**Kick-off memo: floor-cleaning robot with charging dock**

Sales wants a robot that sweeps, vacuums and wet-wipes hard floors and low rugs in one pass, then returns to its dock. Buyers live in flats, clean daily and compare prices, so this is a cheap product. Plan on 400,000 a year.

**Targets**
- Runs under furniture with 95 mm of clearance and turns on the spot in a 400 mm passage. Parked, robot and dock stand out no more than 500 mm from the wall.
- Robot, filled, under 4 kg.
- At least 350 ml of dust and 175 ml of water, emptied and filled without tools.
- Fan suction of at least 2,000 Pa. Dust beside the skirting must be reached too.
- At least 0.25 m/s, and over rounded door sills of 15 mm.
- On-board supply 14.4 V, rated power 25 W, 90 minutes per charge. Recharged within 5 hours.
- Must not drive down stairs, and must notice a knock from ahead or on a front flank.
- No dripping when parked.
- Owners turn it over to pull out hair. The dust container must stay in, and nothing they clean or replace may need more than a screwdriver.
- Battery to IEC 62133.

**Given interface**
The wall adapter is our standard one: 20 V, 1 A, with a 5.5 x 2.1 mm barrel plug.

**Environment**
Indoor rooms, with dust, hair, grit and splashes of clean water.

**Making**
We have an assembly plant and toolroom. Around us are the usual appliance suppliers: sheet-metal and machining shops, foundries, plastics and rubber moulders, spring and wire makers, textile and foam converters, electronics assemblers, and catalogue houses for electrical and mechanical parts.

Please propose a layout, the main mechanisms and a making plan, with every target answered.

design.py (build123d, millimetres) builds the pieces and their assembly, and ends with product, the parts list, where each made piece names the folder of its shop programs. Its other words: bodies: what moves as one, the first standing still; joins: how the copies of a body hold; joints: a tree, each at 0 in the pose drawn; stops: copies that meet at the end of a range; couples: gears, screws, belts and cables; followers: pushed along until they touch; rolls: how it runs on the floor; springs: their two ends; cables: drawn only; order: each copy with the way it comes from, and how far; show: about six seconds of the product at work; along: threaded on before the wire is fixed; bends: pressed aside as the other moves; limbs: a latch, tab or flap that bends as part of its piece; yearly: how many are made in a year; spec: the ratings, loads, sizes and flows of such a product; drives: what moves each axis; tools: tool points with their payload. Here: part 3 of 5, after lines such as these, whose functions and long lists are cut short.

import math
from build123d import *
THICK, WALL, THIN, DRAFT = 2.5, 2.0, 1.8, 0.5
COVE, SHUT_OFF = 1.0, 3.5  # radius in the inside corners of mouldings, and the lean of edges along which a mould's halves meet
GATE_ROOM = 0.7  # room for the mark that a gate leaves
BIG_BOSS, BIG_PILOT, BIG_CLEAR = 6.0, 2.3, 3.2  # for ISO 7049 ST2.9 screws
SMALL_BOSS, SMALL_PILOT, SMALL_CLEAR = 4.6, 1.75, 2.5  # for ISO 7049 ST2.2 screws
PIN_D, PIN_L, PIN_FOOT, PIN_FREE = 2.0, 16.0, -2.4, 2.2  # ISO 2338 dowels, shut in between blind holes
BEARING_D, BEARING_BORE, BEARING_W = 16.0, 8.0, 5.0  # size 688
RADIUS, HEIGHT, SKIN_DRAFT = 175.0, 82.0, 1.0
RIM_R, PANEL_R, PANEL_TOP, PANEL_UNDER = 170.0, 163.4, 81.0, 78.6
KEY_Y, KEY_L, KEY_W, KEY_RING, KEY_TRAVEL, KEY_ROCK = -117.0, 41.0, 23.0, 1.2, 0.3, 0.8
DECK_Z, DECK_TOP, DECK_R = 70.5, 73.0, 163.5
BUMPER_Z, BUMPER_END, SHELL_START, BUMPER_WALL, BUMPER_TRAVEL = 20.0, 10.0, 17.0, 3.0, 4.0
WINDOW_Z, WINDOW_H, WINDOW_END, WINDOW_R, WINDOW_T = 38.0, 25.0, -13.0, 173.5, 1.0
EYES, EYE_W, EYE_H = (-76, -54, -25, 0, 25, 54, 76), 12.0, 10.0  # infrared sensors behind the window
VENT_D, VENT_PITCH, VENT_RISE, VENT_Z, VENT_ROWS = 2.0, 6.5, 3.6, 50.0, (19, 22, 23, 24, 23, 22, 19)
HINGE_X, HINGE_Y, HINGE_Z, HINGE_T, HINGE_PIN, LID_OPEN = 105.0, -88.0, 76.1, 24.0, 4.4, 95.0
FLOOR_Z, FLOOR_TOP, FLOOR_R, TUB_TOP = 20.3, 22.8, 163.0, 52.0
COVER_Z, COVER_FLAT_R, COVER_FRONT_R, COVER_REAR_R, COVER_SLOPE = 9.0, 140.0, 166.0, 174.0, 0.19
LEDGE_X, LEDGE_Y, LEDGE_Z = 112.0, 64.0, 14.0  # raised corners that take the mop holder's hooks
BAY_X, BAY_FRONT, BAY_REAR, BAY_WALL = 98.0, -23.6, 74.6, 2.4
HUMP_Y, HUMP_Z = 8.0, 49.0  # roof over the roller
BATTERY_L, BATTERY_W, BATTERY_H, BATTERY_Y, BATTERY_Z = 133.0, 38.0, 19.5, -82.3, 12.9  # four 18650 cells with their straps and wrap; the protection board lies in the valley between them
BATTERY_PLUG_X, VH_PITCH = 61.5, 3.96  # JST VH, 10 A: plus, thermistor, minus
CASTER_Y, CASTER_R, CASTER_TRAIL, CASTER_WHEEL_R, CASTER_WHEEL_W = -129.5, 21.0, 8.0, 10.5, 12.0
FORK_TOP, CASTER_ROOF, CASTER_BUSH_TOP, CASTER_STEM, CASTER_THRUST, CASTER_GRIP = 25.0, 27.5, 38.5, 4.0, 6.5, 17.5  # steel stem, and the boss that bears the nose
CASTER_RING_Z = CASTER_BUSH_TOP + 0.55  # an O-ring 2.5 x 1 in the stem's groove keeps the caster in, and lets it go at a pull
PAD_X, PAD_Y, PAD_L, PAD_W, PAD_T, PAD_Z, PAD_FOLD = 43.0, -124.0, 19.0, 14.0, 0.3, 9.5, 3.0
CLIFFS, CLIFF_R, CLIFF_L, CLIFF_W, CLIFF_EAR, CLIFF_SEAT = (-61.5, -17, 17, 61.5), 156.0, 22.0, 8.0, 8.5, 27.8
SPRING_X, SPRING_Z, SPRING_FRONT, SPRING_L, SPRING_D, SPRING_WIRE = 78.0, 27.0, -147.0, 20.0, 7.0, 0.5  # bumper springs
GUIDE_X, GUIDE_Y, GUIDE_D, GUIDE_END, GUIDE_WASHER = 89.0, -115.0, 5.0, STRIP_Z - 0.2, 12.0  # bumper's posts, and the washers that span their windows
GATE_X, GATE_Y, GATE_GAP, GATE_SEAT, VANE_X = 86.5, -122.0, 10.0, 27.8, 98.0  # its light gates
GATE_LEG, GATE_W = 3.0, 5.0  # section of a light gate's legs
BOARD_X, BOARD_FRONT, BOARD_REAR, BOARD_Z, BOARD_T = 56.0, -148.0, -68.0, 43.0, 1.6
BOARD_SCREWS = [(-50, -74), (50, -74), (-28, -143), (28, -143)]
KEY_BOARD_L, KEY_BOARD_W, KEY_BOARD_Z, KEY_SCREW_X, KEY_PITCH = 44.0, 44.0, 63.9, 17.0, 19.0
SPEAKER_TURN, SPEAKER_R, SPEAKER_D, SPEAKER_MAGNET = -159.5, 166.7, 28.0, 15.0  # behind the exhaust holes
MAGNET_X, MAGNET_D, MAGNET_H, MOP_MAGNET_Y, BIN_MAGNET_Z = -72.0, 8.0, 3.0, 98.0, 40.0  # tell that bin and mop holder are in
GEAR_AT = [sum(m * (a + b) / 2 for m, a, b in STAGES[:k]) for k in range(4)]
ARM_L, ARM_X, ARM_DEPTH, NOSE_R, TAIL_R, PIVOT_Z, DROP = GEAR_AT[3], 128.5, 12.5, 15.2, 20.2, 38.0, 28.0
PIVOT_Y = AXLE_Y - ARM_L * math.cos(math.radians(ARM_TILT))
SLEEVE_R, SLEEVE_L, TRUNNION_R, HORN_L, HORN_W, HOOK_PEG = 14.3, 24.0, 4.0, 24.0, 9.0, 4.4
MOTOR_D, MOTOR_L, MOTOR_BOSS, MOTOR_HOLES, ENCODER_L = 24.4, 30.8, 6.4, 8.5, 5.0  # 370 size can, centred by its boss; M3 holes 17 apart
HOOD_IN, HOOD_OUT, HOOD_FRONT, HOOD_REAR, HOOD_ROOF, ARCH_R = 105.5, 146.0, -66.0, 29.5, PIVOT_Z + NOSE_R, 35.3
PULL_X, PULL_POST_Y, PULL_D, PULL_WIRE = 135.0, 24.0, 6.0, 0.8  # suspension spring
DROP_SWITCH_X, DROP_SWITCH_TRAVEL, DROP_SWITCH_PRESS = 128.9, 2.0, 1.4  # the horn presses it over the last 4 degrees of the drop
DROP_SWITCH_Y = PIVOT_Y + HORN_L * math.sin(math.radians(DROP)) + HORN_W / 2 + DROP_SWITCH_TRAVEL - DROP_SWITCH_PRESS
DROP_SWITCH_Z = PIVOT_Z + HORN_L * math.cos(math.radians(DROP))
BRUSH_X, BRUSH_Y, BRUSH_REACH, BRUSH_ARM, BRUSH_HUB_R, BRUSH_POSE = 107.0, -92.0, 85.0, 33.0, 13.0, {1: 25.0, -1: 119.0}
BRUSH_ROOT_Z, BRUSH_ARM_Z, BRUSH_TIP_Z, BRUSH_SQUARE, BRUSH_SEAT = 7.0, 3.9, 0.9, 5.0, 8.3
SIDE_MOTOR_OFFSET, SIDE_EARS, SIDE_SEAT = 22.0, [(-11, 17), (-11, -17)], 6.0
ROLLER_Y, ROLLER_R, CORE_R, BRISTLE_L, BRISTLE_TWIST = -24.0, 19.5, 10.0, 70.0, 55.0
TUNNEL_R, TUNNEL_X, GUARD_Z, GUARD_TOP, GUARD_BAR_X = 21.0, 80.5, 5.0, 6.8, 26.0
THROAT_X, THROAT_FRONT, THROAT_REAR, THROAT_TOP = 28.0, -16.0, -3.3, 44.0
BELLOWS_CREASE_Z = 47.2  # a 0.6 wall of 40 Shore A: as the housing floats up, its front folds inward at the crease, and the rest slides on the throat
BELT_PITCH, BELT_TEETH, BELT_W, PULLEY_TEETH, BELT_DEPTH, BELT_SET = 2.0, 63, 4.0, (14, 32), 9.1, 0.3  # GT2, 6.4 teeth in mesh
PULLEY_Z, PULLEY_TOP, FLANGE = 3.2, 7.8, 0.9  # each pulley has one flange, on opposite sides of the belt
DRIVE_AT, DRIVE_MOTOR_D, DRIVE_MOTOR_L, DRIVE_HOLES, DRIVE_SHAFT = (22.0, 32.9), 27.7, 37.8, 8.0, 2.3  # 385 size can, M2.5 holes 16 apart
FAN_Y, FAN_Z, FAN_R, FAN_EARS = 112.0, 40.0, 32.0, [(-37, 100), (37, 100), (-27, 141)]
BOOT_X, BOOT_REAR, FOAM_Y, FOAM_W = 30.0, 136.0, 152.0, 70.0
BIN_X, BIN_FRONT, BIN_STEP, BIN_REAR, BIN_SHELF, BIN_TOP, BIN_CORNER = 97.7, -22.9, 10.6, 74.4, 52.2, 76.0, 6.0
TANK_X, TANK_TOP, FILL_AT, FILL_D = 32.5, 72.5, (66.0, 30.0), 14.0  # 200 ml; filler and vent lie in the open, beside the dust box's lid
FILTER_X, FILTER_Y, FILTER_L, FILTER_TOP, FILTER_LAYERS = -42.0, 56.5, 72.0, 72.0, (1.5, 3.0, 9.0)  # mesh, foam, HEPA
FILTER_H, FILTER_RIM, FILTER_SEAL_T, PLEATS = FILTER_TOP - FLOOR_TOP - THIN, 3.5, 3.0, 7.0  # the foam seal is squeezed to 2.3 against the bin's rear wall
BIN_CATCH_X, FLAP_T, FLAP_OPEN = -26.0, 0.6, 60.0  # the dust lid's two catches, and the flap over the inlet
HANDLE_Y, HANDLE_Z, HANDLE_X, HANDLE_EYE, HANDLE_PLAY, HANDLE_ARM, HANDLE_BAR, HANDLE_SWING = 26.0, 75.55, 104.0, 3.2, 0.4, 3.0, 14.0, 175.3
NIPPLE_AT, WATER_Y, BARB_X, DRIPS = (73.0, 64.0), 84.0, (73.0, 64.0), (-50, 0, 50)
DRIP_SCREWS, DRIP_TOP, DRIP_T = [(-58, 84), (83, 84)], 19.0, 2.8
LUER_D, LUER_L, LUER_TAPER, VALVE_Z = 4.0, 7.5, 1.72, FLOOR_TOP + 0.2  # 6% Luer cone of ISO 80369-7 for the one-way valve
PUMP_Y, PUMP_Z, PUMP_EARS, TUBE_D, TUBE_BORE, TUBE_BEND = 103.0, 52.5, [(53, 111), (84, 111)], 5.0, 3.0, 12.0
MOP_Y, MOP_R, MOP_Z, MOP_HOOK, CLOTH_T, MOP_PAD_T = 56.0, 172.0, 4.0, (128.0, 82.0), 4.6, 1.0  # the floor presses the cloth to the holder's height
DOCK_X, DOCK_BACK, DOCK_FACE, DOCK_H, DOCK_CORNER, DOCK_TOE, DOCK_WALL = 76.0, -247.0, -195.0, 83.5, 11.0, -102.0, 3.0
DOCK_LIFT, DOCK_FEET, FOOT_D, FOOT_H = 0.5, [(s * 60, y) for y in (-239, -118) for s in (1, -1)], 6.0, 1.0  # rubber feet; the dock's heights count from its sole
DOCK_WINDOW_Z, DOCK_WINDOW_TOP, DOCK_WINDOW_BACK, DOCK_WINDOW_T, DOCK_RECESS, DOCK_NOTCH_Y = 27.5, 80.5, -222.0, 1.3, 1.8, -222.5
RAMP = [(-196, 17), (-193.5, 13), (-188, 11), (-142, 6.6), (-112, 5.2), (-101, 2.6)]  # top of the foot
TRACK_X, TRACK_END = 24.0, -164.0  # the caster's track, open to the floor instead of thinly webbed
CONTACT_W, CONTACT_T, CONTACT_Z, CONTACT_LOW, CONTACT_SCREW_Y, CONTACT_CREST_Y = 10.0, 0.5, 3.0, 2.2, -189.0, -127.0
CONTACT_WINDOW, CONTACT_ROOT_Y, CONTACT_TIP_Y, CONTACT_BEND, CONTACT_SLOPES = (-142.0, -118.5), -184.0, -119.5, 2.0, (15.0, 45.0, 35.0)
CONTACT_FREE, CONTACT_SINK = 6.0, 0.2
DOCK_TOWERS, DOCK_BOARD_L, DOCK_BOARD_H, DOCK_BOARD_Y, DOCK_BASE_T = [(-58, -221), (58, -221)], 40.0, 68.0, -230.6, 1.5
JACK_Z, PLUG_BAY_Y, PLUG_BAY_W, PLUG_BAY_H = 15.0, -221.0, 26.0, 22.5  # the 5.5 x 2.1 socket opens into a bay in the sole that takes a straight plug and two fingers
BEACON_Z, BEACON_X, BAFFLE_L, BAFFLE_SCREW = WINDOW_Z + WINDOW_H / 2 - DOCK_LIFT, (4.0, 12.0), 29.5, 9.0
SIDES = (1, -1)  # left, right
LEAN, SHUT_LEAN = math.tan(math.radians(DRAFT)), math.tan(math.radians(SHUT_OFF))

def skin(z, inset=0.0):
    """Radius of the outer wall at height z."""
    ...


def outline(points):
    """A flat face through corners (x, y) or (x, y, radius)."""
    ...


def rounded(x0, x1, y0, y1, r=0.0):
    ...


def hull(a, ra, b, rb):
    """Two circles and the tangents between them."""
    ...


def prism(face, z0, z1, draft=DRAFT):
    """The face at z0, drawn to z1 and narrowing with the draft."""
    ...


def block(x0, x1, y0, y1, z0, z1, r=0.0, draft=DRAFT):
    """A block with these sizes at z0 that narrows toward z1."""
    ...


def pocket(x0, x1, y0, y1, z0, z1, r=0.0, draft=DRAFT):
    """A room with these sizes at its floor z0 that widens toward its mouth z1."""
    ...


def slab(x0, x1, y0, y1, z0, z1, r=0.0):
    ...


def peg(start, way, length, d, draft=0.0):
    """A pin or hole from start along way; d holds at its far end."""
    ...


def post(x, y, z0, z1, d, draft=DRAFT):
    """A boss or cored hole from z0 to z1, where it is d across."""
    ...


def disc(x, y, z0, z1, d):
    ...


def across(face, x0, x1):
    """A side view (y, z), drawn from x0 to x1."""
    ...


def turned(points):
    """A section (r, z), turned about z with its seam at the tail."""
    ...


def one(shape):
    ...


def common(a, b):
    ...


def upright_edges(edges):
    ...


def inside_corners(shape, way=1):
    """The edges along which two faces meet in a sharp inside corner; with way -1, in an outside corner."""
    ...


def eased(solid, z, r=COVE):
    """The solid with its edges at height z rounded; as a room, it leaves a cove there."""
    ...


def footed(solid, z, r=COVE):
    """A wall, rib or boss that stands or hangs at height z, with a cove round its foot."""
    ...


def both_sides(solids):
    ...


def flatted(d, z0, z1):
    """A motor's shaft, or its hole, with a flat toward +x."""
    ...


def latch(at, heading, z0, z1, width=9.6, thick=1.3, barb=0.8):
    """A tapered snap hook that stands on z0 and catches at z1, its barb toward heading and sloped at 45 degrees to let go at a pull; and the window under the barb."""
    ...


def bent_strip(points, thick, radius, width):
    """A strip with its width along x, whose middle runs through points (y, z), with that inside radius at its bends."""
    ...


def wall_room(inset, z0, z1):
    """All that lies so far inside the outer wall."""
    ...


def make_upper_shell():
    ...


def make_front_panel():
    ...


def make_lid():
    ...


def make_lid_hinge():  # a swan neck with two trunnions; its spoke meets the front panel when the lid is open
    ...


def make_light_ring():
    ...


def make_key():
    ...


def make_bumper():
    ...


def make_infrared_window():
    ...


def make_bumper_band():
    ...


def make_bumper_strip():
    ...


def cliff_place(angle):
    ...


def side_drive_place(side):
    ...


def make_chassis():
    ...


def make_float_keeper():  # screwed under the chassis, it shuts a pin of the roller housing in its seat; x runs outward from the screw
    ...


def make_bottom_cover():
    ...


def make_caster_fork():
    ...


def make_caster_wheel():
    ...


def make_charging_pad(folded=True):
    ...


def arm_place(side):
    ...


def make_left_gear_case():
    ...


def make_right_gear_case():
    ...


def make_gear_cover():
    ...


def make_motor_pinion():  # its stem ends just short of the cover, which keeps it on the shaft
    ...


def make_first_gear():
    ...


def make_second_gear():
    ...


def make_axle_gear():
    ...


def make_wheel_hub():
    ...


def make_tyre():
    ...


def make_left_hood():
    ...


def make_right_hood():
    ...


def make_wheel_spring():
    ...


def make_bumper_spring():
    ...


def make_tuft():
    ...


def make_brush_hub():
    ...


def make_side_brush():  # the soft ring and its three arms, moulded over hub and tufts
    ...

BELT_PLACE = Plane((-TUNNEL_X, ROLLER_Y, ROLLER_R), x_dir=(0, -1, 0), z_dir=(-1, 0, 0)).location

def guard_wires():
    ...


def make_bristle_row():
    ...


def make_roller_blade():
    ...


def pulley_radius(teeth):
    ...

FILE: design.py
def make_bellows():  # the bin presses its lip down by 0.45
    collar, top, lip = THROAT_TOP - 2, HUMP_Z + WALL, BIN_SHELF + 0.45
    ring = lambda grow, z0, z1, draft: pocket(-THROAT_X - grow, THROAT_X + grow, THROAT_FRONT - grow, THROAT_REAR + grow, z0, z1, 2 + grow, draft)
    level = lambda grow, z: rounded(-THROAT_X - grow, THROAT_X + grow, THROAT_FRONT - grow, THROAT_REAR + grow, 2 + grow).outer_wire().moved(Location((0, 0, z)))
    funnel = lambda *levels: Solid.make_loft([level(*at) for at in levels], ruled=True)
    with BuildPart() as bellows:
        add([funnel((2.15, collar), (2.15, THROAT_TOP), (2.6, BELLOWS_CREASE_Z), (4.8, top)), ring(6.9, top, top + 0.8, 0), funnel((4.8, top + 0.8), (1, lip))])
        add(funnel((1.5, collar), (1.5, THROAT_TOP), (1.9, BELLOWS_CREASE_Z), (4.1, top), (1.05, lip - 0.95), (1.05, BIN_SHELF + 1)), mode=Mode.SUBTRACT)
    return bellows.part


# ---- Bin with tank
def bin_body(inset, x0, x1, top):
    """The bin's stepped shape between x0 and x1, so far inside its outer faces."""
    sole = min(inset, THIN)
    part = lambda front, floor: eased(block(x0, x1, front + inset, BIN_REAR - inset, BIN_TOP, floor + sole, BIN_CORNER - inset), floor + sole, 1.5 * THIN - sole)
    return common(one(part(BIN_STEP, FLOOR_TOP).fuse(part(BIN_FRONT, BIN_SHELF))), slab(-200, 200, -200, 200, 0, top))


def dust_mouth(inset):
    return rounded(-BIN_X + inset, TANK_X + 0.3 + THIN - inset, BIN_FRONT + inset, BIN_REAR - inset, BIN_CORNER - inset)


def tank_mouth(inset):
    return rounded(TANK_X + 0.1 + inset, BIN_X - inset, BIN_FRONT + inset, BIN_REAR - inset, BIN_CORNER - inset)


def at_bin_rims(solid):
    """A shape that is drawn outward along y from the rim, at the rear and at the front."""
    return [solid.moved(Location((BIN_CATCH_X, BIN_REAR, 0))), solid.mirror(Plane.XZ).moved(Location((BIN_CATCH_X, BIN_FRONT, 0)))]


def bin_side_holes():
    """The outlet to the fan, and the pilots for the handle's screws."""
    return [slab(-BOOT_X + 4, BOOT_X - 4, BIN_REAR - 4, BIN_REAR + 2, FLOOR_TOP + THIN + FILTER_RIM + 0.2, FAN_Z - 3), *both_sides([peg((HANDLE_X + 1, HANDLE_Y, HANDLE_Z), (-1, 0, 0), 6.2, SMALL_PILOT)])]


def make_bin():
    floor, shelf, right = FLOOR_TOP + THIN, BIN_SHELF + THIN, FILTER_X + FILTER_L
    rib = lambda x0, x1, y0, y1: block(x0, x1, y0, y1, floor - 0.5, FILTER_TOP)
    with BuildPart() as box:
        add(bin_body(0, -BIN_X, BIN_X, BIN_TOP))
        # A cove under the shelf, and a square heel that the fan's boot seals on
        step = BIN_STEP + (BIN_TOP - BIN_SHELF) * LEAN
        add([across(outline([(step - 2, BIN_SHELF + 1), (step - 2, BIN_SHELF), (step, BIN_SHELF, THIN / 2), (step + 2 * LEAN, BIN_SHELF - 2), (step + 1, BIN_SHELF - 2), (step + 1, BIN_SHELF + 1)]), BIN_CORNER + 1 - BIN_X, BIN_X - BIN_CORNER - 1),
             block(-BOOT_X - 3, BOOT_X + 3, BIN_REAR - 6, BIN_REAR, BIN_TOP, FLOOR_TOP)])
        add(both_sides([slab(BIN_X - 1, HANDLE_X, HANDLE_Y - 5, HANDLE_Y + 5, DECK_TOP + 0.4, BIN_TOP), slab(BIN_X + 0.4, HANDLE_X, HANDLE_Y - 5, HANDLE_Y + 5, BIN_TOP, PANEL_UNDER - 0.8)]))
        add(at_bin_rims(slab(-15, 15, -0.5, 0.9, BIN_TOP - 1, BIN_TOP)))  # ledges for the lid's catches
        # Dust box and tank, with a wall between them that rises to the rim
        add([bin_body(THIN, -BIN_X + THIN, TANK_X + 0.3, BIN_TOP), bin_body(THIN + 0.8, TANK_X + 0.9 + THIN, BIN_X - THIN - 0.8, BIN_TOP), prism(tank_mouth(THIN), BIN_TOP, TANK_TOP)], mode=Mode.SUBTRACT)
        # Filter guides, the inlet and the valve's seat
        add([rib(FILTER_X - 2.1, FILTER_X - 0.1, FILTER_Y - 2, BIN_REAR - 0.7), rib(FILTER_X - 2.1, FILTER_X + 4, FILTER_Y - 2, FILTER_Y),
             rib(right - 4, TANK_X + 1.2, FILTER_Y - 2, FILTER_Y), rib(right + 0.1, TANK_X + 1.2, FILTER_Y + 6, FILTER_Y + 8),
             block(right + 0.1, TANK_X + 1.2, FILTER_Y - 1, FILTER_Y + 7, floor - 0.5, floor + 2)])
        fillet([edge for edge in upright_edges(inside_corners(box.part)) if edge.length > FILTER_H - 5 and (edge.center().X > 0 or edge.center().Y > FILTER_Y)], 0.7 * COVE)
        add([block(-THROAT_X, THROAT_X, THROAT_FRONT, THROAT_REAR, BIN_SHELF, shelf, 2), disc(*NIPPLE_AT, FLOOR_TOP, floor, 8), disc(*NIPPLE_AT, FLOOR_TOP, FLOOR_TOP + 0.8, 10), *bin_side_holes()], mode=Mode.SUBTRACT)
    return box.part


def make_inlet_flap():  # glued along its front edge; 100 Pa lift it, and it springs shut when the fan stops
    with BuildPart() as flap:
        with BuildSketch(Plane.XY.offset(BIN_SHELF + THIN)):
            add(rounded(-THROAT_X - 2, THROAT_X + 2, THROAT_FRONT - 4, THROAT_REAR + 2, 1))
        extrude(amount=FLAP_T)
    return flap.part


def make_tank_top():
    with BuildPart() as top:
        with BuildSketch(Plane.XY.offset(TANK_TOP)):
            add(tank_mouth(THIN + 0.15))
        extrude(amount=THIN)
        tongue = lambda inset: prism(tank_mouth(THIN + 1 + inset), TANK_TOP - 1.5, TANK_TOP, 0)
        add(one(tongue(0).cut(tongue(1.2))))
        add([disc(*FILL_AT, TANK_TOP, BIN_TOP, FILL_D), disc(BIN_X - 14, BIN_FRONT + 14, TANK_TOP, BIN_TOP, 1.2)], mode=Mode.SUBTRACT)
    return top.part


def make_fill_plug():
    with BuildPart() as plug:
        with BuildSketch():
            add(hull((0, 0), FILL_D / 2 + 2.5, (12, 0), 4))
        extrude(amount=1.5)
        add([disc(0, 0, -3, 0, FILL_D + 0.6), post(0, 0, -3, -4.5, FILL_D - 0.6, math.degrees(math.atan(0.4)))])
        add(post(0, 0, -4.5, 0, FILL_D - 3.6, 2), mode=Mode.SUBTRACT)
    return plug.part


def lid_catch():
    """An arm along the rim whose barb springs under the bin's ledge and lets go at a pull; and the steel over the barb."""
    foot, tip, top = DECK_TOP + 0.3, BIN_TOP - 1.55, BIN_TOP + THIN
    barb = across(outline([(1.2, foot), (1.2, tip + 0.8), (0.4, tip), (0.4, tip - 0.2)]), -4, 4)
    arm = one(slab(-16, 4, 1.2, 2.6, foot, top).fuse(slab(-16, -11, -1, 2.6, BIN_TOP, top), barb))
    return arm, across(outline([(0.4, tip), (1.2, tip + 0.8), (1.2, BIN_TOP), (0, BIN_TOP), (0, tip)]), -4, 4)

def make_bin_lid():
    top, right = BIN_TOP + THIN, TANK_X - 1.3
    with BuildPart() as lid:
        with BuildSketch(Plane.XY.offset(BIN_TOP)):
            add(dust_mouth(0))
            add(rounded(-80, -55, BIN_REAR - 1, BIN_REAR + 5), mode=Mode.SUBTRACT)
            add(rounded(-18, 18, BIN_REAR - 4, BIN_REAR + 7, 2))  # tab to lift it by, which also stops the handle
        extrude(amount=THIN)
        add([one(prism(dust_mouth(THIN + 1.5), BIN_TOP, FILTER_TOP).cut(prism(dust_mouth(THIN + 3), FILTER_TOP, BIN_TOP))), *at_bin_rims(lid_catch()[0])])  # lip for the seal, and catches
        add(block(FILTER_X - 2, right, FILTER_Y - 2, BIN_REAR - THIN - 1.6, BIN_TOP, FILTER_TOP, 3))  # finger well, which also holds the filter down
        add(pocket(FILTER_X - 0.3, right - 1.7, FILTER_Y - 0.3, BIN_REAR - THIN - 3.3, FILTER_TOP + 1.6, top, 1.3), mode=Mode.SUBTRACT)
    return lid.part


def make_bin_seal():  # only its narrow bead rubs in the bin, squeezed by a fifth
    with BuildPart() as seal:
        with BuildSketch():
            add(dust_mouth(THIN + 0.3))
        extrude(amount=BIN_TOP - FILTER_TOP)
        with BuildSketch():
            add(dust_mouth(THIN - 0.25))
        extrude(amount=0.8)
        with BuildSketch():
            add(dust_mouth(THIN + 1.62))
        extrude(amount=BIN_TOP - FILTER_TOP, mode=Mode.SUBTRACT)
    return seal.part


def handle_eyes():
    return both_sides([peg((HANDLE_X, HANDLE_Y, HANDLE_Z), (1, 0, 0), 40, HANDLE_EYE)])


def make_bin_handle():
    inner, front, half = HANDLE_X + HANDLE_PLAY, BIN_FRONT - 4, 2.5
    edge = lambda s: [(-100, HANDLE_Z + s * 2.1), (front + 7, HANDLE_Z + s * 2.1), (front + 12, HANDLE_Z + s * half), (HANDLE_Y + half, HANDLE_Z + s * half, half - 0.05)]
    side = outline([*edge(-1), *edge(1)[::-1]])
    with BuildPart() as handle:
        add(block(-inner - HANDLE_ARM, inner + HANDLE_ARM, front - HANDLE_BAR, 100, HANDLE_Z, HANDLE_Z + half, 10))
        add(pocket(-inner, inner, front, 120, HANDLE_Z, HANDLE_Z + half, 7), mode=Mode.SUBTRACT)
        mirror(about=Plane.XY.offset(HANDLE_Z))
        add(across(side, -200, 200), mode=Mode.INTERSECT)
        add(handle_eyes(), mode=Mode.SUBTRACT)
    return handle.part


def make_filter_seal():  # seals the HEPA frame all round the bin's outlet, and clamps the three layers in their guides
    with BuildPart() as seal:
        with BuildSketch():
            add(rounded(0, FILTER_L, 0, FILTER_H, 1))
            add(rounded(FILTER_RIM, FILTER_L - FILTER_RIM, FILTER_RIM, FILTER_H - FILTER_RIM, 1), mode=Mode.SUBTRACT)
        extrude(amount=FILTER_SEAL_T)
    return seal.part


def make_pre_filter():
    with BuildPart() as pad:
        with BuildSketch():
            RectangleRounded(FILTER_L, FILTER_H, 1, align=Align.MIN)
        extrude(amount=FILTER_LAYERS[1])
    return pad.part


# ---- Fan boot, water and mop
def boot_room():
    """The inside of the boot, and the mouth in its flange, whose sides lean."""
    x, foot, roof = BOOT_X - WALL, FLOOR_TOP - 1, FAN_Z - WALL
    room = prism(outline([(-x, BIN_REAR + 2.5), (x, BIN_REAR + 2.5), (x, BOOT_REAR - WALL, 10), (-x, BOOT_REAR - WALL, 10)]), foot, roof)
    return one(room.fuse(block(0.2 - x, x - 0.2, BIN_REAR - 3, BIN_REAR + 5, foot, roof, draft=SHUT_OFF)))


def make_fan_boot():  # a face seal at each end: the bin presses its flange in by 0.5, and the fan its roof onto the vanes by 0.6
    with BuildPart() as boot:
        add([prism(outline([(-BOOT_X, BIN_REAR + 1), (BOOT_X, BIN_REAR + 1), (BOOT_X, BOOT_REAR, 12), (-BOOT_X, BOOT_REAR, 12)]), FLOOR_TOP, FAN_Z + 0.8),
             block(-BOOT_X - 3.1, BOOT_X + 3.1, BIN_REAR - 1, BIN_REAR + 2.8, FLOOR_TOP, DECK_Z, draft=1)])
        add([boot_room(), disc(0, FAN_Y, FAN_Z - WALL, FAN_Z + 1, 28)], mode=Mode.SUBTRACT)
    return boot.part


def make_exhaust_foam():
    with BuildPart() as foam:
        with BuildSketch():
            RectangleRounded(FOAM_W, 44, 2, align=(Align.CENTER, Align.MIN))
        extrude(amount=10)
    return foam.part


def drip_face():
    left, right, (x, y) = DRIP_SCREWS[0][0] - 5, DRIP_SCREWS[1][0] + 5, NIPPLE_AT
    return outline([(left, WATER_Y - 5, 3), (x - 5, WATER_Y - 5, 1), (x - 5, y - 5, 3), (x + 5, y - 5, 3), (x + 5, WATER_Y - 5, 1), (right, WATER_Y - 5, 3), (right, WATER_Y + 5, 3), (left, WATER_Y + 5, 3)])


def drip_channels():
    """From the tank's nipple to the pump, and from the pump to the three drippers."""
    return [(NIPPLE_AT, (BARB_X[0], WATER_Y)), ((BARB_X[1], WATER_Y), (DRIPS[0], WATER_Y))]


def make_dripper_bar():
    with BuildPart() as bar:
        add([prism(drip_face(), DRIP_TOP - DRIP_T, DRIP_TOP, 0), *(post(x, WATER_Y, DRIP_TOP - DRIP_T, COVER_Z - 1, 4.4) for x in DRIPS)])
        add([*(prism(hull(a, 1.5, b, 1.5), DRIP_TOP - 1.7, DRIP_TOP, 0) for a, b in drip_channels()), *(post(x, WATER_Y, DRIP_TOP, COVER_Z - 1, 1.3) for x in DRIPS),
             *(disc(x, y, 0, DRIP_TOP, SMALL_CLEAR) for x, y in DRIP_SCREWS)], mode=Mode.SUBTRACT)
    return bar.part


def make_dripper_lid():  # welded over the bar's channels; its nipple and spouts stand up through the chassis
    spouts = [(*NIPPLE_AT, FLOOR_TOP + 6, 4.4, DRAFT), (BARB_X[0], WATER_Y, VALVE_Z + LUER_L, TUBE_BORE + 0.3, DRAFT), (BARB_X[1], WATER_Y, VALVE_Z + LUER_L, LUER_D, LUER_TAPER)]
    with BuildPart() as lid:
        with BuildSketch(Plane.XY.offset(DRIP_TOP)):
            add(drip_face())
            with Locations(*DRIP_SCREWS):
                Circle(SMALL_CLEAR / 2, mode=Mode.SUBTRACT)
        extrude(amount=FLOOR_Z - DRIP_TOP)
        add([*(post(x, y, FLOOR_Z, z, d, draft) for x, y, z, d, draft in spouts), *(prism(hull(a, 1.42, b, 1.42), DRIP_TOP - 0.4, DRIP_TOP, 0) for a, b in drip_channels())])
        add([post(x, y, DRIP_TOP - 0.4, z, 1.5) for x, y, z, _, _ in spouts], mode=Mode.SUBTRACT)
    return lid.part


def mop_latches():
    return [latch((s * MOP_HOOK[0], MOP_HOOK[1]), 90 - 90 * s, MOP_Z + THIN, LEDGE_Z + THICK + 0.05, thick=1.2) for s in SIDES]


def mop_plan(inset):
    """The holder's outline, with a grip that stands out at each front corner."""
    with BuildSketch() as plan:
        Circle(MOP_R - inset)
        add(rounded(-200, 200, MOP_Y + inset, 200), mode=Mode.INTERSECT)
        add([hull((s * 153, MOP_Y + 12.5), 12 - inset, (s * 122, 101), 12 - inset) for s in SIDES])
    return plan.sketch.face()


def make_mop_holder():
    hooks, windows = zip(*mop_latches())
    top = MOP_Z + THIN
    with BuildPart() as holder:
        add(prism(mop_plan(0), MOP_Z, top + 1, 0))
        add(prism(mop_plan(THIN), top, top + 1, 0), mode=Mode.SUBTRACT)
        rim = turned([(MOP_R - 3, top), (MOP_R - 3, top - 1), (MOP_R - 0.1, top - 1), (MOP_R - 0.2, COVER_Z + 4), (MOP_R - 1.6, COVER_Z + 4), (MOP_R - 1.85, top, THIN / 2)])
        ribs = [*(slab(-x, x, y - 0.6, y + 0.6, top, COVER_Z) for x, y in ((108, MOP_Y + 4), (80, 110))), *both_sides([slab(74.4, 75.6, MOP_Y + 4, 110, top, COVER_Z)])]
        add([*rim.cut(pocket(-200, 200, -200, 108, MOP_Z, 20), *both_sides([pocket(26, 40, 150, 200, MOP_Z, 20)])).solids(), *hooks, *(footed(rib, top, 0.6 * COVE) for rib in ribs)])
        add([*windows, *(disc(x, WATER_Y, MOP_Z, top, 7) for x in DRIPS)], mode=Mode.SUBTRACT)
    return holder.part


def make_mop_cloth():
    with BuildPart() as cloth:
        with BuildSketch():
            Circle(MOP_R - 6)
            add(rounded(-200, 200, MOP_Y + 1, 200), mode=Mode.INTERSECT)
        extrude(amount=CLOTH_T)
    return cloth.part


# ---- Dock
def dock_rooms():
    """The inside of tower and foot, and a notch in each side for the adapter's lead."""
    inner = DOCK_X - DOCK_WALL
    under = across(outline([(DOCK_FACE - 15, -1), (DOCK_FACE - 15, 15), (DOCK_FACE - 3, 15), (DOCK_FACE - 0.3, 11.4, 3), *((y, z - 1.6, 6) for y, z in RAMP[2:5]), (DOCK_TOE - 6, 2.6), (DOCK_TOE - 5.9, -1)]), -100, 100)
    foot = one(common(block(-inner, inner, DOCK_BACK + 10, DOCK_TOE - 6.2, -1, 20, 7), under).cut(pocket(-TRACK_X - THIN, TRACK_X + THIN, TRACK_END - THIN, 0, -1, 20, TRACK_X, 3)))
    foot = foot.fillet(0.8 * COVE, [edge for edge in inside_corners(foot, -1) if edge.center().Z > 2 and edge.center().Y > DOCK_FACE])
    tower = block(-inner, inner, DOCK_BACK + DOCK_WALL, DOCK_FACE - DOCK_WALL, -1, DOCK_H - WALL, DOCK_CORNER - DOCK_WALL)
    return [eased(tower, DOCK_H - WALL), foot, *both_sides([block(inner - 2, DOCK_X + 2, DOCK_NOTCH_Y - 3.3, DOCK_NOTCH_Y + 3.3, -1, 7, draft=SHUT_OFF)])]  # the notches' sides lean


def dock_wrap(grow, flare=0.0):
    """Plan of the tower behind its window, so much larger; its front lies at y = 0."""
    x, r = DOCK_X - DOCK_RECESS + grow, DOCK_CORNER - DOCK_WINDOW_T + grow
    return outline([(-x - flare, -60), (x + flare, -60), (x, grow, r), (-x, grow, r)])


def dock_recess():  # the lower seam has room for the window's gate mark
    wrap = prism(dock_wrap(3), 0, DOCK_H, 0).cut(prism(dock_wrap(0), 0, DOCK_H, 0)).moved(Location((0, DOCK_FACE - DOCK_RECESS, 0)))
    return common(one(wrap), across(rounded(DOCK_WINDOW_BACK - 0.2, 0, DOCK_WINDOW_Z - GATE_ROOM + 0.1, DOCK_WINDOW_TOP + 0.2, 3), -100, 100))


def dock_window_form(grow):
    """The window's inner or outer face; z points out of the dock's front and y up."""
    return prism(dock_wrap(grow, 1.2 * 60 * LEAN), -120, 0, 0).rotate(Axis.X, 90)


def make_dock_shell():
    top = outline([(DOCK_FACE - 15, 0), (DOCK_TOE + 1, 0), RAMP[5], *((y, z, 8) for y, z in RAMP[4:1:-1]), (*RAMP[1], 4), RAMP[0], (DOCK_FACE - 15, RAMP[0][1])])
    with BuildPart() as dock:
        with BuildSketch():
            add(rounded(-DOCK_X, DOCK_X, DOCK_BACK, DOCK_FACE, DOCK_CORNER))
        extrude(amount=DOCK_H, taper=DRAFT)
        fillet(dock.edges().group_by(Axis.Z)[-1], 0.8)
        add(common(block(-DOCK_X, DOCK_X, DOCK_BACK, DOCK_TOE, 0, 20, DOCK_CORNER), across(top, -100, 100)))
        add([*dock_rooms(), pocket(-TRACK_X, TRACK_X, TRACK_END, 0, 0, 20, TRACK_X - 2, 3), dock_recess(),
             slab(-30, 30, DOCK_FACE - 5, DOCK_FACE, BEACON_Z - WINDOW_H / 2, BEACON_Z + WINDOW_H / 2)], mode=Mode.SUBTRACT)  # opening for the beacon
        add([*(post(x, y, DOCK_H - 1, DOCK_H - 12, BIG_BOSS) for x, y in DOCK_TOWERS), *both_sides([post(PAD_X, CONTACT_SCREW_Y, 10, CONTACT_Z + CONTACT_T, SMALL_BOSS),
             block(15.3, 16.7, DOCK_BOARD_Y - 4, DOCK_BOARD_Y + 5, DOCK_H - 1, DOCK_BASE_T + DOCK_BOARD_H + 0.1)])])
        add([*(post(x, y, DOCK_H - 12, DOCK_H - 2.5, BIG_PILOT) for x, y in DOCK_TOWERS), *both_sides([post(PAD_X, CONTACT_SCREW_Y, CONTACT_Z, 9.3, SMALL_PILOT),
             slab(PAD_X - CONTACT_W / 2 - 0.7, PAD_X + CONTACT_W / 2 + 0.7, *CONTACT_WINDOW, 2, 12, 1)])], mode=Mode.SUBTRACT)
    return dock.part


def make_dock_window():
    back = DOCK_WINDOW_BACK - DOCK_FACE + DOCK_RECESS
    with BuildPart() as window:
        add(dock_window_form(DOCK_WINDOW_T))
        add(dock_window_form(0), mode=Mode.SUBTRACT)
        add(across(outline([(DOCK_WINDOW_Z, DOCK_WINDOW_T), (DOCK_WINDOW_Z + 0.25, back, 3), (DOCK_WINDOW_TOP - 0.25, back, 3), (DOCK_WINDOW_TOP, DOCK_WINDOW_T)]), -100, 100), mode=Mode.INTERSECT)
    return window.part


def plug_rooms():
    """The bay for the adapter's plug, the groove that takes its lead to either notch, and the gap in front of the socket."""
    inner, wall, half = DOCK_X - DOCK_WALL - 0.3, -DOCK_BOARD_L / 2 - 0.3, PLUG_BAY_W / 2
    return [eased(block(2 - inner, wall - DOCK_BASE_T, PLUG_BAY_Y - half, PLUG_BAY_Y + half, 0, PLUG_BAY_H, 1.5), PLUG_BAY_H),
            eased(block(-inner - 2, inner + 2, DOCK_NOTCH_Y - 3, DOCK_NOTCH_Y + 3, 0, 6.5, draft=SHUT_OFF), 6.5),
            pocket(wall - DOCK_BASE_T - 1, wall + 0.5, DOCK_NOTCH_Y - 6, DOCK_NOTCH_Y + 6, 6.5 + DOCK_BASE_T, PLUG_BAY_H + 3, draft=SHUT_OFF)]


def make_dock_base():
    inner, top, edge, half = DOCK_X - DOCK_WALL - 0.3, DOCK_H - 12, DOCK_BOARD_L / 2, PLUG_BAY_W / 2 + DOCK_BASE_T
    with BuildPart() as base:
        with BuildSketch():
            add(rounded(-inner, inner, DOCK_BACK + DOCK_WALL + GATE_ROOM, DOCK_TOE - 6.6, DOCK_CORNER - DOCK_WALL))
            add(rounded(-TRACK_X - 2.4, TRACK_X + 2.4, TRACK_END - 2.4, 0, TRACK_X), mode=Mode.SUBTRACT)
        extrude(amount=DOCK_BASE_T)
        # Hoods over the plug's bay and the lead's groove
        hoods = [eased(block(0.5 - inner, -edge - 0.3, PLUG_BAY_Y - half, PLUG_BAY_Y + half, DOCK_BASE_T, PLUG_BAY_H + DOCK_BASE_T, 3), PLUG_BAY_H + DOCK_BASE_T, COVE + DOCK_BASE_T),
                 block(-edge - 1, inner - 0.5, DOCK_NOTCH_Y - 4.3, DOCK_NOTCH_Y + 4.3, DOCK_BASE_T, 6.5 + DOCK_BASE_T)]
        add([common(footed(hood, DOCK_BASE_T, DOCK_BASE_T / 2), slab(0.2 - inner, inner - 0.2, DOCK_BACK, 0, 0, top)) for hood in hoods])
        # Screw towers, slots for the board, and the contacts' seats and guides
        add([*(post(x, y, DOCK_BASE_T, top, 9.6) for x, y in DOCK_TOWERS), *both_sides([block(edge - 2, edge + 1.6, DOCK_BOARD_Y - 1.7, DOCK_NOTCH_Y - 3.5, DOCK_BASE_T, 6.5 + DOCK_BASE_T),
             disc(PAD_X, CONTACT_SCREW_Y, DOCK_BASE_T, CONTACT_Z, 8), *(slab(x - 0.6, x + 0.6, -178, -170, DOCK_BASE_T, CONTACT_Z + 1.2) for x in (PAD_X - CONTACT_W / 2 - 0.75, PAD_X + CONTACT_W / 2 + 0.75))])])
        add([*(post(x, y, 0, top - WALL, 6.5) for x, y in DOCK_TOWERS), *(disc(x, y, top - WALL, top, BIG_CLEAR) for x, y in DOCK_TOWERS), *plug_rooms(),
             pocket(-edge - 0.1, edge + 0.1, DOCK_BOARD_Y - 0.05, DOCK_BOARD_Y + BOARD_T + 0.05, DOCK_BASE_T, 9), *(disc(x, y, 0, FOOT_H - DOCK_LIFT, FOOT_D + 0.2) for x, y in DOCK_FEET),
             *both_sides([disc(PAD_X, CONTACT_SCREW_Y, 0, 1.9, 4.8), disc(PAD_X, CONTACT_SCREW_Y, 0, CONTACT_Z, SMALL_CLEAR)])], mode=Mode.SUBTRACT)
    return base.part


def make_beacon_baffle():  # a black blade between the left and the right beacon: only within 8 degrees of the centre line are both seen
    with BuildPart() as baffle:
        add([block(-0.75, 0.75, -BAFFLE_SCREW + 2, BAFFLE_SCREW - 2, 0, BAFFLE_L), *(block(-7, 7, s * (BAFFLE_SCREW - 3), s * (BAFFLE_SCREW - 1.4), 0, BAFFLE_L) for s in SIDES)])
        fillet(inside_corners(baffle.part), 0.7 * COVE)
        add([post(0, s * BAFFLE_SCREW, 0, 7.5, SMALL_BOSS) for s in SIDES])
        add([post(0, s * BAFFLE_SCREW, 0, 6, SMALL_PILOT) for s in SIDES], mode=Mode.SUBTRACT)
    return baffle.part


def contact_path():
    """Middle line of a dock contact: a long leaf that steps down from its seat, with a hump that presses on the robot's pad."""
    seat, low, r = CONTACT_Z + CONTACT_T / 2, CONTACT_LOW + CONTACT_T / 2, CONTACT_BEND + CONTACT_T / 2
    step, rise, fall = (math.radians(a) for a in CONTACT_SLOPES)
    peak = PAD_Z + CONTACT_SINK - DOCK_LIFT - CONTACT_T / 2 + r * (math.cos((rise - fall) / 2) / math.cos((rise + fall) / 2) - 1)
    return [(CONTACT_SCREW_Y - 14, seat), (CONTACT_ROOT_Y, seat), (CONTACT_ROOT_Y + (seat - low) / math.tan(step), low), (CONTACT_CREST_Y - (peak - low) / math.tan(rise), low),
            (CONTACT_CREST_Y, peak), (CONTACT_TIP_Y, peak - (CONTACT_TIP_Y - CONTACT_CREST_Y) * math.tan(fall))]


def make_dock_contact():
    with BuildPart() as contact:
        add(bent_strip(contact_path(), CONTACT_T, CONTACT_BEND, CONTACT_W))
        add([disc(0, CONTACT_SCREW_Y, 0, 5, SMALL_CLEAR), disc(0, CONTACT_SCREW_Y - 11, 0, 5, 1.5)], mode=Mode.SUBTRACT)
    return contact.part


# ---- Circuit boards
def board(x0, x1, y0, y1, holes, d):
    with BuildPart() as card:
        with BuildSketch():
            add(rounded(x0, x1, y0, y1))
            if holes:
                with Locations(*holes):
                    Circle(d / 2, mode=Mode.SUBTRACT)
        extrude(amount=BOARD_T)
    return card.part


def make_main_board():
    return board(-BOARD_X, BOARD_X, BOARD_FRONT, BOARD_REAR, BOARD_SCREWS, 3.2)


def make_key_board():
    return board(-KEY_BOARD_L / 2, KEY_BOARD_L / 2, -KEY_BOARD_W / 2, KEY_BOARD_W / 2, [(s * KEY_SCREW_X, 0) for s in SIDES], 2.7)


def make_dock_board():
    return board(-DOCK_BOARD_L / 2, DOCK_BOARD_L / 2, 0, DOCK_BOARD_H, [(0, BEACON_Z - DOCK_BASE_T + s * BAFFLE_SCREW) for s in SIDES], 2.7)


def make_battery_pad():
    with BuildPart() as pad:
        with BuildSketch():
            RectangleRounded(56, 26, 1)
        extrude(amount=2)
    return pad.part


# ---- Bought parts
def bought(solids, holes=()):
    with BuildPart() as part:
        add(list(solids))
        if holes:
            add(list(holes), mode=Mode.SUBTRACT)
    return part.part


def cross_recess(head, z0, z1):
    return [slab(-0.25 * head, 0.25 * head, -0.06 * head, 0.06 * head, z0, z1).rotate(Axis.Z, a) for a in (0, 90)]


def sunk_screw(d, length, head):
    """A countersunk tapping screw; the top of its head lies at z = 0."""
    return bought([turned([(0, -length), (0.1 * d, -length), (d / 2, 0.8 * d - length), (d / 2, (d - head) / 2), (head / 2, 0), (0, 0)])], cross_recess(head, -0.8, 0))


def pan_screw(d, length, head, high, point):
    """A cross-recessed pan head screw, its shank toward -z."""
    tip = [(0.1 * d, -length), (d / 2, 0.8 * d - length)] if point else [(0.39 * d, -length), (d / 2, 0.12 * d - length)]
    body = turned([(0, -length), *tip, (d / 2, 0), (head / 2, 0), (head / 2, 0.55 * high), (0.32 * head, high), (0, high)])
    return bought([body], cross_recess(head, 0.4 * high, high))


def ring(d, bore, high):
    return bought([disc(0, 0, 0, high, d)], [disc(0, 0, 0, high, bore)])


def dowel(length):
    return bought([turned([(0, 0), (0.8, 0), (PIN_D / 2, 0.2), (PIN_D / 2, length - 0.2), (0.8, length), (0, length)])])


def shoulder_screw():
    """The handle's pivot: its shoulder is drawn tight against the bin, and the handle turns on it."""
    shoulder = HANDLE_ARM + 2 * HANDLE_PLAY
    return bought([pan_screw(2.2, shoulder + 4.6, 5, 1.8, True), disc(0, 0, -shoulder, 0, 3)])


def make_caster_pin():
    groove, end = CASTER_GRIP + 0.45, CASTER_GRIP + 1.5
    return bought([turned([(0, 1), (1.8, 1), (1.8, 0), (1, 0), (1, -CASTER_GRIP), (0.75, -CASTER_GRIP), (0.75, -groove), (1, -groove), (1, 0.2 - end), (0.8, -end), (0, -end)])])


def make_caster_stem():
    head, r, end = FORK_TOP - WALL, CASTER_STEM / 2, CASTER_RING_Z + 2
    groove = [(r, CASTER_RING_Z - 0.6), (1.25, CASTER_RING_Z - 0.6), (1.25, CASTER_RING_Z + 0.55), (r, CASTER_RING_Z + 0.55)]
    return bought([turned([(0, head - 1), (3, head - 1), (3, head), (r, head), *groove, (r, end - 0.5), (r - 0.5, end), (0, end)])])


def make_tank_valve():
    return bought([turned([(2.5, 0.1), (4.3, 0.1), (4.6, 0.8), (4.15, 0.8), (4.15, THIN), (5.6, THIN), (5.6, THIN + 1.2), (3.8, THIN + 1.2), (3.6, 4.4), (2.7, 5.6), (2, 5.6), (2, 0.6)])])


def make_drop_switch():
    """Stands on end; its plunger points forward from the origin."""
    foot = HOOD_ROOF + WALL - DROP_SWITCH_Z
    return bought([slab(-2.9, 2.9, 0, 6.5, foot, foot + 12.8)], [peg((0, 0, 0), (0, 1, 0), 3 + DROP_SWITCH_TRAVEL, 1.9)])


def make_battery():
    """The pack with its JST VH socket, which stands up through the battery box."""
    return bought([eased(slab(-BATTERY_L / 2, BATTERY_L / 2, -BATTERY_W / 2, BATTERY_W / 2, 0, BATTERY_H, 3), BATTERY_H, 0.7), slab(BATTERY_PLUG_X - 4.25, BATTERY_PLUG_X + 4.25, -5.9, 5.9, BATTERY_H, BATTERY_H + 9.4)])


def can_motor(d, length, boss, shaft, holes, thread, tail=()):
    """A brushed motor's can behind its front face at z = 0."""
    return bought([disc(0, 0, -length, 0, d), disc(0, 0, 0, 1.7, boss), *tail], [disc(0, 0, -length + 2, 2, shaft + 0.1), *(disc(x, y, -4, 0, thread) for x, y in holes)])


def make_wheel_motor():
    encoder = [disc(0, 0, -MOTOR_L - 1.6, -MOTOR_L, MOTOR_D - 1), disc(0, 0, -MOTOR_L - ENCODER_L, -MOTOR_L, 13), slab(-11, -7.5, -5, 5, -MOTOR_L - ENCODER_L, -MOTOR_L)]
    return can_motor(MOTOR_D, MOTOR_L, MOTOR_BOSS, PIN_D, [(0, s * MOTOR_HOLES) for s in SIDES], 3, encoder)


def make_roller_motor():
    return can_motor(DRIVE_MOTOR_D, DRIVE_MOTOR_L, 8, DRIVE_SHAFT, [(0, s * DRIVE_HOLES) for s in SIDES], 2.5, [disc(0, 0, -DRIVE_MOTOR_L - 2, -DRIVE_MOTOR_L, 9)])


def make_side_gearmotor():
    ears = [prism(hull((x, 0), 3.2, (x, y), 3.2), SIDE_SEAT, SIDE_SEAT + 2, 0) for x, y in SIDE_EARS]
    return bought([prism(hull((0, 0), 13, (-SIDE_MOTOR_OFFSET, 0), 13), 0, 11, 0), disc(-SIDE_MOTOR_OFFSET, 0, 11, 33, MOTOR_D), disc(0, 0, -8, 0, 14), *ears],
                  [disc(0, 0, -8, 6, 7.1), *(disc(x, y, 0, 11, SMALL_CLEAR) for x, y in SIDE_EARS)])


def make_side_output():
    half, tip = BRUSH_SQUARE / 2 - 0.03, BRUSH_SEAT - FLOOR_TOP
    return bought([disc(0, 0, -9, 5.9, 7), slab(-half, half, -half, half, tip, -9)], [disc(0, 0, tip, tip + 7.5, 2.5)])


def make_fan():
    ears = [prism(hull((x / 2, (y - FAN_Y) / 2), 4, (x, y - FAN_Y), 3.6), 0, 2, 0) for x, y in FAN_EARS]
    outlet = FOAM_Y - FAN_Y - 0.5
    return bought([disc(0, 0, 0, 19, 2 * FAN_R), slab(2, FAN_R, 0, outlet, 0, 19), disc(0, 0, 19, 28, 36), *ears],
                  [disc(0, 0, 2, 17, 2 * FAN_R - 4), slab(4, FAN_R - 2, 0, outlet, 2, 17), disc(0, 0, 0, 2, 24), disc(0, 0, 17, 26, 4.1), *(disc(x, y - FAN_Y, 0, 2, BIG_CLEAR) for x, y in FAN_EARS)])


def make_impeller():
    blades = [prism(outline([(11, 0), (27, 8), (26.6, 9), (10.8, 1)]), 4, 14, 0).rotate(Axis.Z, 40 * k) for k in range(9)]
    return bought([disc(0, 0, 14, 15.5, 57), disc(0, 0, 9, 25.9, 4), disc(0, 0, 3, 4, 57), *blades], [disc(0, 0, 3, 4, 24)])


def make_pump():
    nozzles = [(x - sum(BARB_X) / 2, -7, 0) for x in BARB_X]
    ears = [(x - sum(BARB_X) / 2, y - PUMP_Y) for x, y in PUMP_EARS]
    return bought([peg((0, 0, 0), (0, 1, 0), 16, 21), peg((0, 16, 0), (0, 1, 0), 20, 19), *(peg(p, (0, 1, 0), 7, TUBE_BORE + 0.2) for p in nozzles), prism(hull(ears[0], 3.4, ears[1], 3.4), -2, 0, 0)],
                  [*(peg(p, (0, 1, 0), 11, 1.6) for p in nozzles), peg((0, 3, 0), (0, 1, 0), 3, 14), *(disc(x, y, -2, 0, BIG_CLEAR) for x, y in ears)])


def make_check_valve():
    return bought([disc(0, 0, 0, 8, 6.5), disc(0, 0, 8, 12, 9), disc(0, 0, 12, 17.5, TUBE_BORE + 0.2)], [post(0, 0, 0, LUER_L + 1, LUER_D - 0.1, LUER_TAPER), disc(0, 0, 7, 18, 1.6)])


def water_tube(foot):
    """A silicone tube from an upright barb to the pump."""
    with BuildPart() as tube:
        with BuildLine(Plane.YZ):
            FilletPolyline((WATER_Y, foot), (WATER_Y, PUMP_Z), (PUMP_Y - 0.5, PUMP_Z), radius=TUBE_BEND)
        with BuildSketch(Plane((0, WATER_Y, foot))):
            Circle(TUBE_D / 2)
            Circle(TUBE_BORE / 2, mode=Mode.SUBTRACT)
        sweep()
    return tube.part


def make_cliff_sensor():
    return bought([slab(-CLIFF_L / 2, CLIFF_L / 2, -CLIFF_W / 2, CLIFF_W / 2, 13.2, CLIFF_SEAT + 1.5, 3), prism(hull((0, 0), 2.8, (0, CLIFF_EAR), 2.8), CLIFF_SEAT, CLIFF_SEAT + 1.5, 0)],
                  [disc(0, CLIFF_EAR, CLIFF_SEAT, 40, SMALL_CLEAR), *(disc(s * 4.5, 0, 13, 14, 4) for s in SIDES)])


def make_light_gate():
    """A forked light barrier; its screw is at the origin and the vane passes along y."""
    x, half = VANE_X - GATE_X, GATE_GAP / 2
    return bought([slab(x - half - GATE_LEG, x + half + GATE_LEG, -GATE_W / 2, GATE_W / 2, FLOOR_TOP, SPRING_Z + 7.5), prism(hull((0, 0), 2.5, (x - half - 2, 0), 2), GATE_SEAT, GATE_SEAT + 1.5, 0)],
                  [slab(x - half, x + half, -5, 5, 0, SPRING_Z + 5), disc(0, 0, 0, 40, SMALL_CLEAR)])


def make_infrared_sensor():
    """Emitter and receiver on a small board that lies against the inside of the bumper at the nose."""
    z0, z1 = WINDOW_Z + 4, WINDOW_Z + WINDOW_H - 4
    card = common(one(wall_room(BUMPER_WALL + 0.03, z0, z1).cut(wall_room(BUMPER_WALL + 1.1, z0 - 1, z1 + 1))), slab(-9.5, 9.5, -200, 0, 0, HEIGHT))
    middle = (z0 + z1) / 2
    return bought([card, *(peg((s * 2.3, 0.6 - skin(middle, BUMPER_WALL), middle), (0, -1, 0), 1.8, 3) for s in SIDES)])


def make_hall_sensor():
    return bought([slab(-6, 6, -4, 4, 0, 1), slab(-1.5, 1.5, -0.8, 0.8, 1, 2.1)])


def filter_frame(thick, deep, bars):
    step, rim = (FILTER_L - 2 * FILTER_RIM + 1) / bars, FILTER_RIM
    gaps = [slab(rim + k * step, rim - 1 + (k + 1) * step, y0, y1, 0, thick) for k in range(bars) for y0, y1 in ((rim, FILTER_H / 2 - 0.5), (FILTER_H / 2 + 0.5, FILTER_H - rim))]
    return bought([slab(0, FILTER_L, 0, FILTER_H, 0, thick)], [*gaps, slab(rim, FILTER_L - rim, rim, FILTER_H - rim, -1, thick - deep)])


# ---- Where the pieces stand
UP, DOWN, FORE, AFT, LEFT, RIGHT = (0, 0, 1), (0, 0, -1), (0, -1, 0), (0, 1, 0), (1, 0, 0), (-1, 0, 0)
HERE, ON_FEET = Location(), Location((0, 0, DOCK_LIFT))
SPRING_HEIGHT = PIVOT_Z + HORN_L

CASTER_AXLE = (0, CASTER_Y + CASTER_TRAIL, CASTER_WHEEL_R)
MOTOR_TURN = math.degrees(math.atan2(DRIVE_AT[1], DRIVE_AT[0]))
FILTER_AT = [FILTER_Y + 0.05 + sum(FILTER_LAYERS[:k + 1]) for k in range(3)]
SPEAKER_PLACE = Location((0, 0, 0), SPEAKER_TURN) * Plane((0, (VENT_Z - FLOOR_TOP) * LEAN - SPEAKER_R - 3, VENT_Z), z_dir=(0, 1, -LEAN)).location
MOP_PADS = [(-100, 92), (100, 92), (0, 135), (0, 68)]
# Sockets on the main board (x, y)
SOCKETS = {"battery": (35, -74.5), "pump": (22, -73), "magnets": (8, -73), "speaker": (-6, -73), "fan": (-20, -73), "roller": (-35, -73), "charge": (14, -143), "eyes": (0, -143), "keys": (-16, -143),
           "left wheel": (51, -89), "right wheel": (-51, -89), "left brush": (51, -101), "right brush": (-51, -101), "left sensors": (51, -113), "right sensors": (-51, -113)}
DOCK_SOCKET, KEY_SOCKET, BIN_SENSOR = (0, 29), (-10, -17), (MAGNET_X, BAY_REAR + BAY_WALL - (BIN_MAGNET_Z - FLOOR_TOP) * LEAN, BIN_MAGNET_Z)


def facing(point, way, x_dir=None):
    """Puts a piece's origin on the point and its z along way."""
    return Plane(point, z_dir=way, x_dir=x_dir).location


def on_arms(x, y, z, flip=False):
    return [arm_place(s) * Location((x, y, z), (180 * flip, 0, 0)) for s in SIDES]


def brush_place(side, turn=0):
    return Location((side * BRUSH_X, BRUSH_Y, 0), BRUSH_POSE[side] - 90 + turn)


def make_belt():
    inner = lambda grow: hull((0, 0), pulley_radius(PULLEY_TEETH[1]) + grow, DRIVE_AT, pulley_radius(PULLEY_TEETH[0]) + grow)
    return bought([prism(inner(0.65), PULLEY_Z + 0.3, PULLEY_Z + 0.3 + BELT_W, 0)], [prism(inner(0.01), 0, BELT_DEPTH, 0)])


if __name__ == "__main__":
    big_screw, small_screw, long_screw = pan_screw(2.9, 9.5, 5.5, 2.4, True), pan_screw(2.2, 6.5, 4.2, 1.8, True), pan_screw(2.2, 9.5, 4.2, 1.8, True)
    motor_screw, roller_screw, brush_screw = pan_screw(3, 5, 5.6, 2.4, False), pan_screw(2.5, 5, 5, 2.1, False), pan_screw(2.5, 8, 5, 2.1, False)
    pin, pivot_screw, hook_washer, bush = dowel(PIN_L), shoulder_screw(), ring(6, 2.7, 0.5), ring(11, 8, 6)
    flush_screw, guide_washer, keeper, brush_hub = sunk_screw(2.2, 9.5, 4.2), ring(GUIDE_WASHER, 2.7, 0.8), make_float_keeper(), make_brush_hub()
    foot = bought([turned([(0, 0), (FOOT_D / 2, 0), (0.42 * FOOT_D, -FOOT_H), (0, -FOOT_H)])])
    outer_ring, inner_ring = ring(BEARING_D, 10.7, BEARING_W), ring(10.6, BEARING_BORE, BEARING_W)
    left_case, left_hood, gear_cover, motor, rotor = make_left_gear_case(), make_left_hood(), make_gear_cover(), make_wheel_motor(), bought([disc(0, 0, 2.1 - MOTOR_L, WALL, PIN_D), flatted(PIN_D, WALL, 7.5)])
    motor_pinion, first_gear, second_gear, axle_gear, hub, tyre = make_motor_pinion(), make_first_gear(), make_second_gear(), make_axle_gear(), make_wheel_hub(), make_tyre()
    wheel_spring, bumper_spring, hinge, pad, contact = make_wheel_spring(), make_bumper_spring(), make_lid_hinge(), make_charging_pad(), make_dock_contact()
    gearmotor, output, brush, tuft, bristles, blade = make_side_gearmotor(), make_side_output(), make_side_brush(), make_tuft(), make_bristle_row(), make_roller_blade()
    cliff, gate, eye, hook_and_loop = make_cliff_sensor(), make_light_gate(), make_infrared_sensor(), bought([slab(-25, 25, -9, 9, 0, MOP_PAD_T, 2)])
    drop_switch, drop_plunger = make_drop_switch(), bought([peg((0, -DROP_SWITCH_TRAVEL, 0), AFT, 3 + DROP_SWITCH_TRAVEL, 1.8)])
    key_switch, key_plunger = bought([slab(-3, 3, -3, 3, 0, 3.5)], [disc(0, 0, 1.6, 3.5, 3.6)]), bought([disc(0, 0, 1.6 + KEY_TRAVEL, 5, 3.5)])
    guard_wire = bought([guard_wires()[0].translate((-GUARD_BAR_X, 0, 0))])
    magnet, hall_sensor = bought([disc(0, 0, 0, MAGNET_H, MAGNET_D)]), make_hall_sensor()
    roller, idle_end = facing((0, ROLLER_Y, ROLLER_R), LEFT, AFT), facing((BRISTLE_L + BEARING_W, ROLLER_Y, ROLLER_R), LEFT, AFT)
    roller_drive = BELT_PLACE * Location((*DRIVE_AT, 0), MOTOR_TURN)
    upright = lambda x, y, z: facing((x, y, z), FORE, LEFT)
    assembly = Compound(children=[
        HERE * make_chassis(),  # Chassis-1
        HERE * make_bottom_cover(),  # Bottom cover-1
        HERE * make_upper_shell(),  # Upper shell-1
        HERE * make_front_panel(),  # Front panel-1
        HERE * make_lid(),  # Lid-1
        *[facing((s * HINGE_X, HINGE_Y, HINGE_Z), LEFT, AFT) * hinge for s in SIDES],  # Lid hinge
        Location((0, KEY_Y, 0)) * make_light_ring(),  # Light ring-1
        Location((0, KEY_Y, 0)) * make_key(),  # Key-1
        Location((0, KEY_Y, KEY_BOARD_Z)) * make_key_board(),  # Key board-1
        *[Location((0, KEY_Y + s * KEY_PITCH / 2, KEY_BOARD_Z + BOARD_T)) * key_switch for s in SIDES],  # Key switch
        *[Location((0, KEY_Y + s * KEY_PITCH / 2, KEY_BOARD_Z + BOARD_T)) * key_plunger for s in SIDES],  # Key switch plunger
        HERE * make_bumper(),  # Bumper-1
        HERE * make_infrared_window(),  # Infrared window-1
        HERE * make_bumper_band(),  # Bumper band-1
        HERE * make_bumper_strip(),  # Bumper strip-1
        *[facing((s * SPRING_X, SPRING_FRONT, SPRING_Z), AFT) * bumper_spring for s in SIDES],  # Bumper spring
        *[Location((0, 0, 0), a) * eye for a in EYES],  # Infrared sensor
        *[Location((s * GATE_X, GATE_Y, 0), 90 - 90 * s) * gate for s in SIDES],  # Light gate
        *[cliff_place(a) * cliff for a in CLIFFS],  # Cliff sensor
        arm_place(1) * left_case,  # Left gear case-1
        arm_place(-1) * make_right_gear_case(),  # Right gear case-1
        *[place * gear_cover for place in on_arms(0, 0, ARM_DEPTH)],  # Gear cover
        *[place * motor for place in on_arms(0, 0, 0)],  # Wheel motor
        *[place * rotor for place in on_arms(0, 0, 0)],  # Wheel motor rotor
        *[place * motor_pinion for place in on_arms(0, 0, WALL + 0.2)],  # Motor pinion
        *[place * first_gear for place in on_arms(GEAR_AT[1], 0, 0)],  # First gear
        *[place * second_gear for place in on_arms(GEAR_AT[2], 0, 0)],  # Second gear
        *[place * axle_gear for place in on_arms(ARM_L, 0, 0)],  # Axle gear
        *[place * pin for x in GEAR_AT[1:3] for place in on_arms(x, 0, PIN_FOOT)],  # Gear pin
        *[place * bush for place in on_arms(ARM_L, 0, -5)],  # Axle bush
        *[place * hub for place in on_arms(ARM_L, 0, 0)],  # Wheel hub
        *[place * tyre for place in on_arms(ARM_L, 0, 0)],  # Tyre
        HERE * left_hood,  # Left hood-1
        HERE * make_right_hood(),  # Right hood-1
        *[facing((s * PULL_X, PIVOT_Y + HOOK_PEG / 2, SPRING_HEIGHT), AFT) * wheel_spring for s in SIDES],  # Wheel spring
        *[Location((s * DROP_SWITCH_X, DROP_SWITCH_Y, DROP_SWITCH_Z)) * drop_switch for s in SIDES],  # Drop switch
        *[Location((s * DROP_SWITCH_X, DROP_SWITCH_Y, DROP_SWITCH_Z)) * drop_plunger for s in SIDES],  # Drop switch plunger
        Location((0, CASTER_Y, 0)) * make_caster_fork(),  # Caster fork-1
        facing(CASTER_AXLE, LEFT) * Location((0, 0, -CASTER_WHEEL_W / 2)) * make_caster_wheel(),  # Caster wheel-1
        facing(CASTER_AXLE, LEFT) * Location((0, 0, CASTER_GRIP / 2)) * make_caster_pin(),  # Caster pin-1
        facing(CASTER_AXLE, LEFT, UP) * Location((0, 0, -CASTER_GRIP / 2 - 0.42)) * bought([ring(4, 1.5, 0.4)], [slab(0, 3, -0.64, 0.64, 0, 1)]),  # Caster clip-1
        Location((0, CASTER_Y, 0)) * make_caster_stem(),  # Caster stem-1
        Location((0, CASTER_Y, CASTER_RING_Z)) * bought([Solid.make_torus(1.75, 0.5)]),  # Caster ring-1
        *[side_drive_place(s) * gearmotor for s in SIDES],  # Side gearmotor
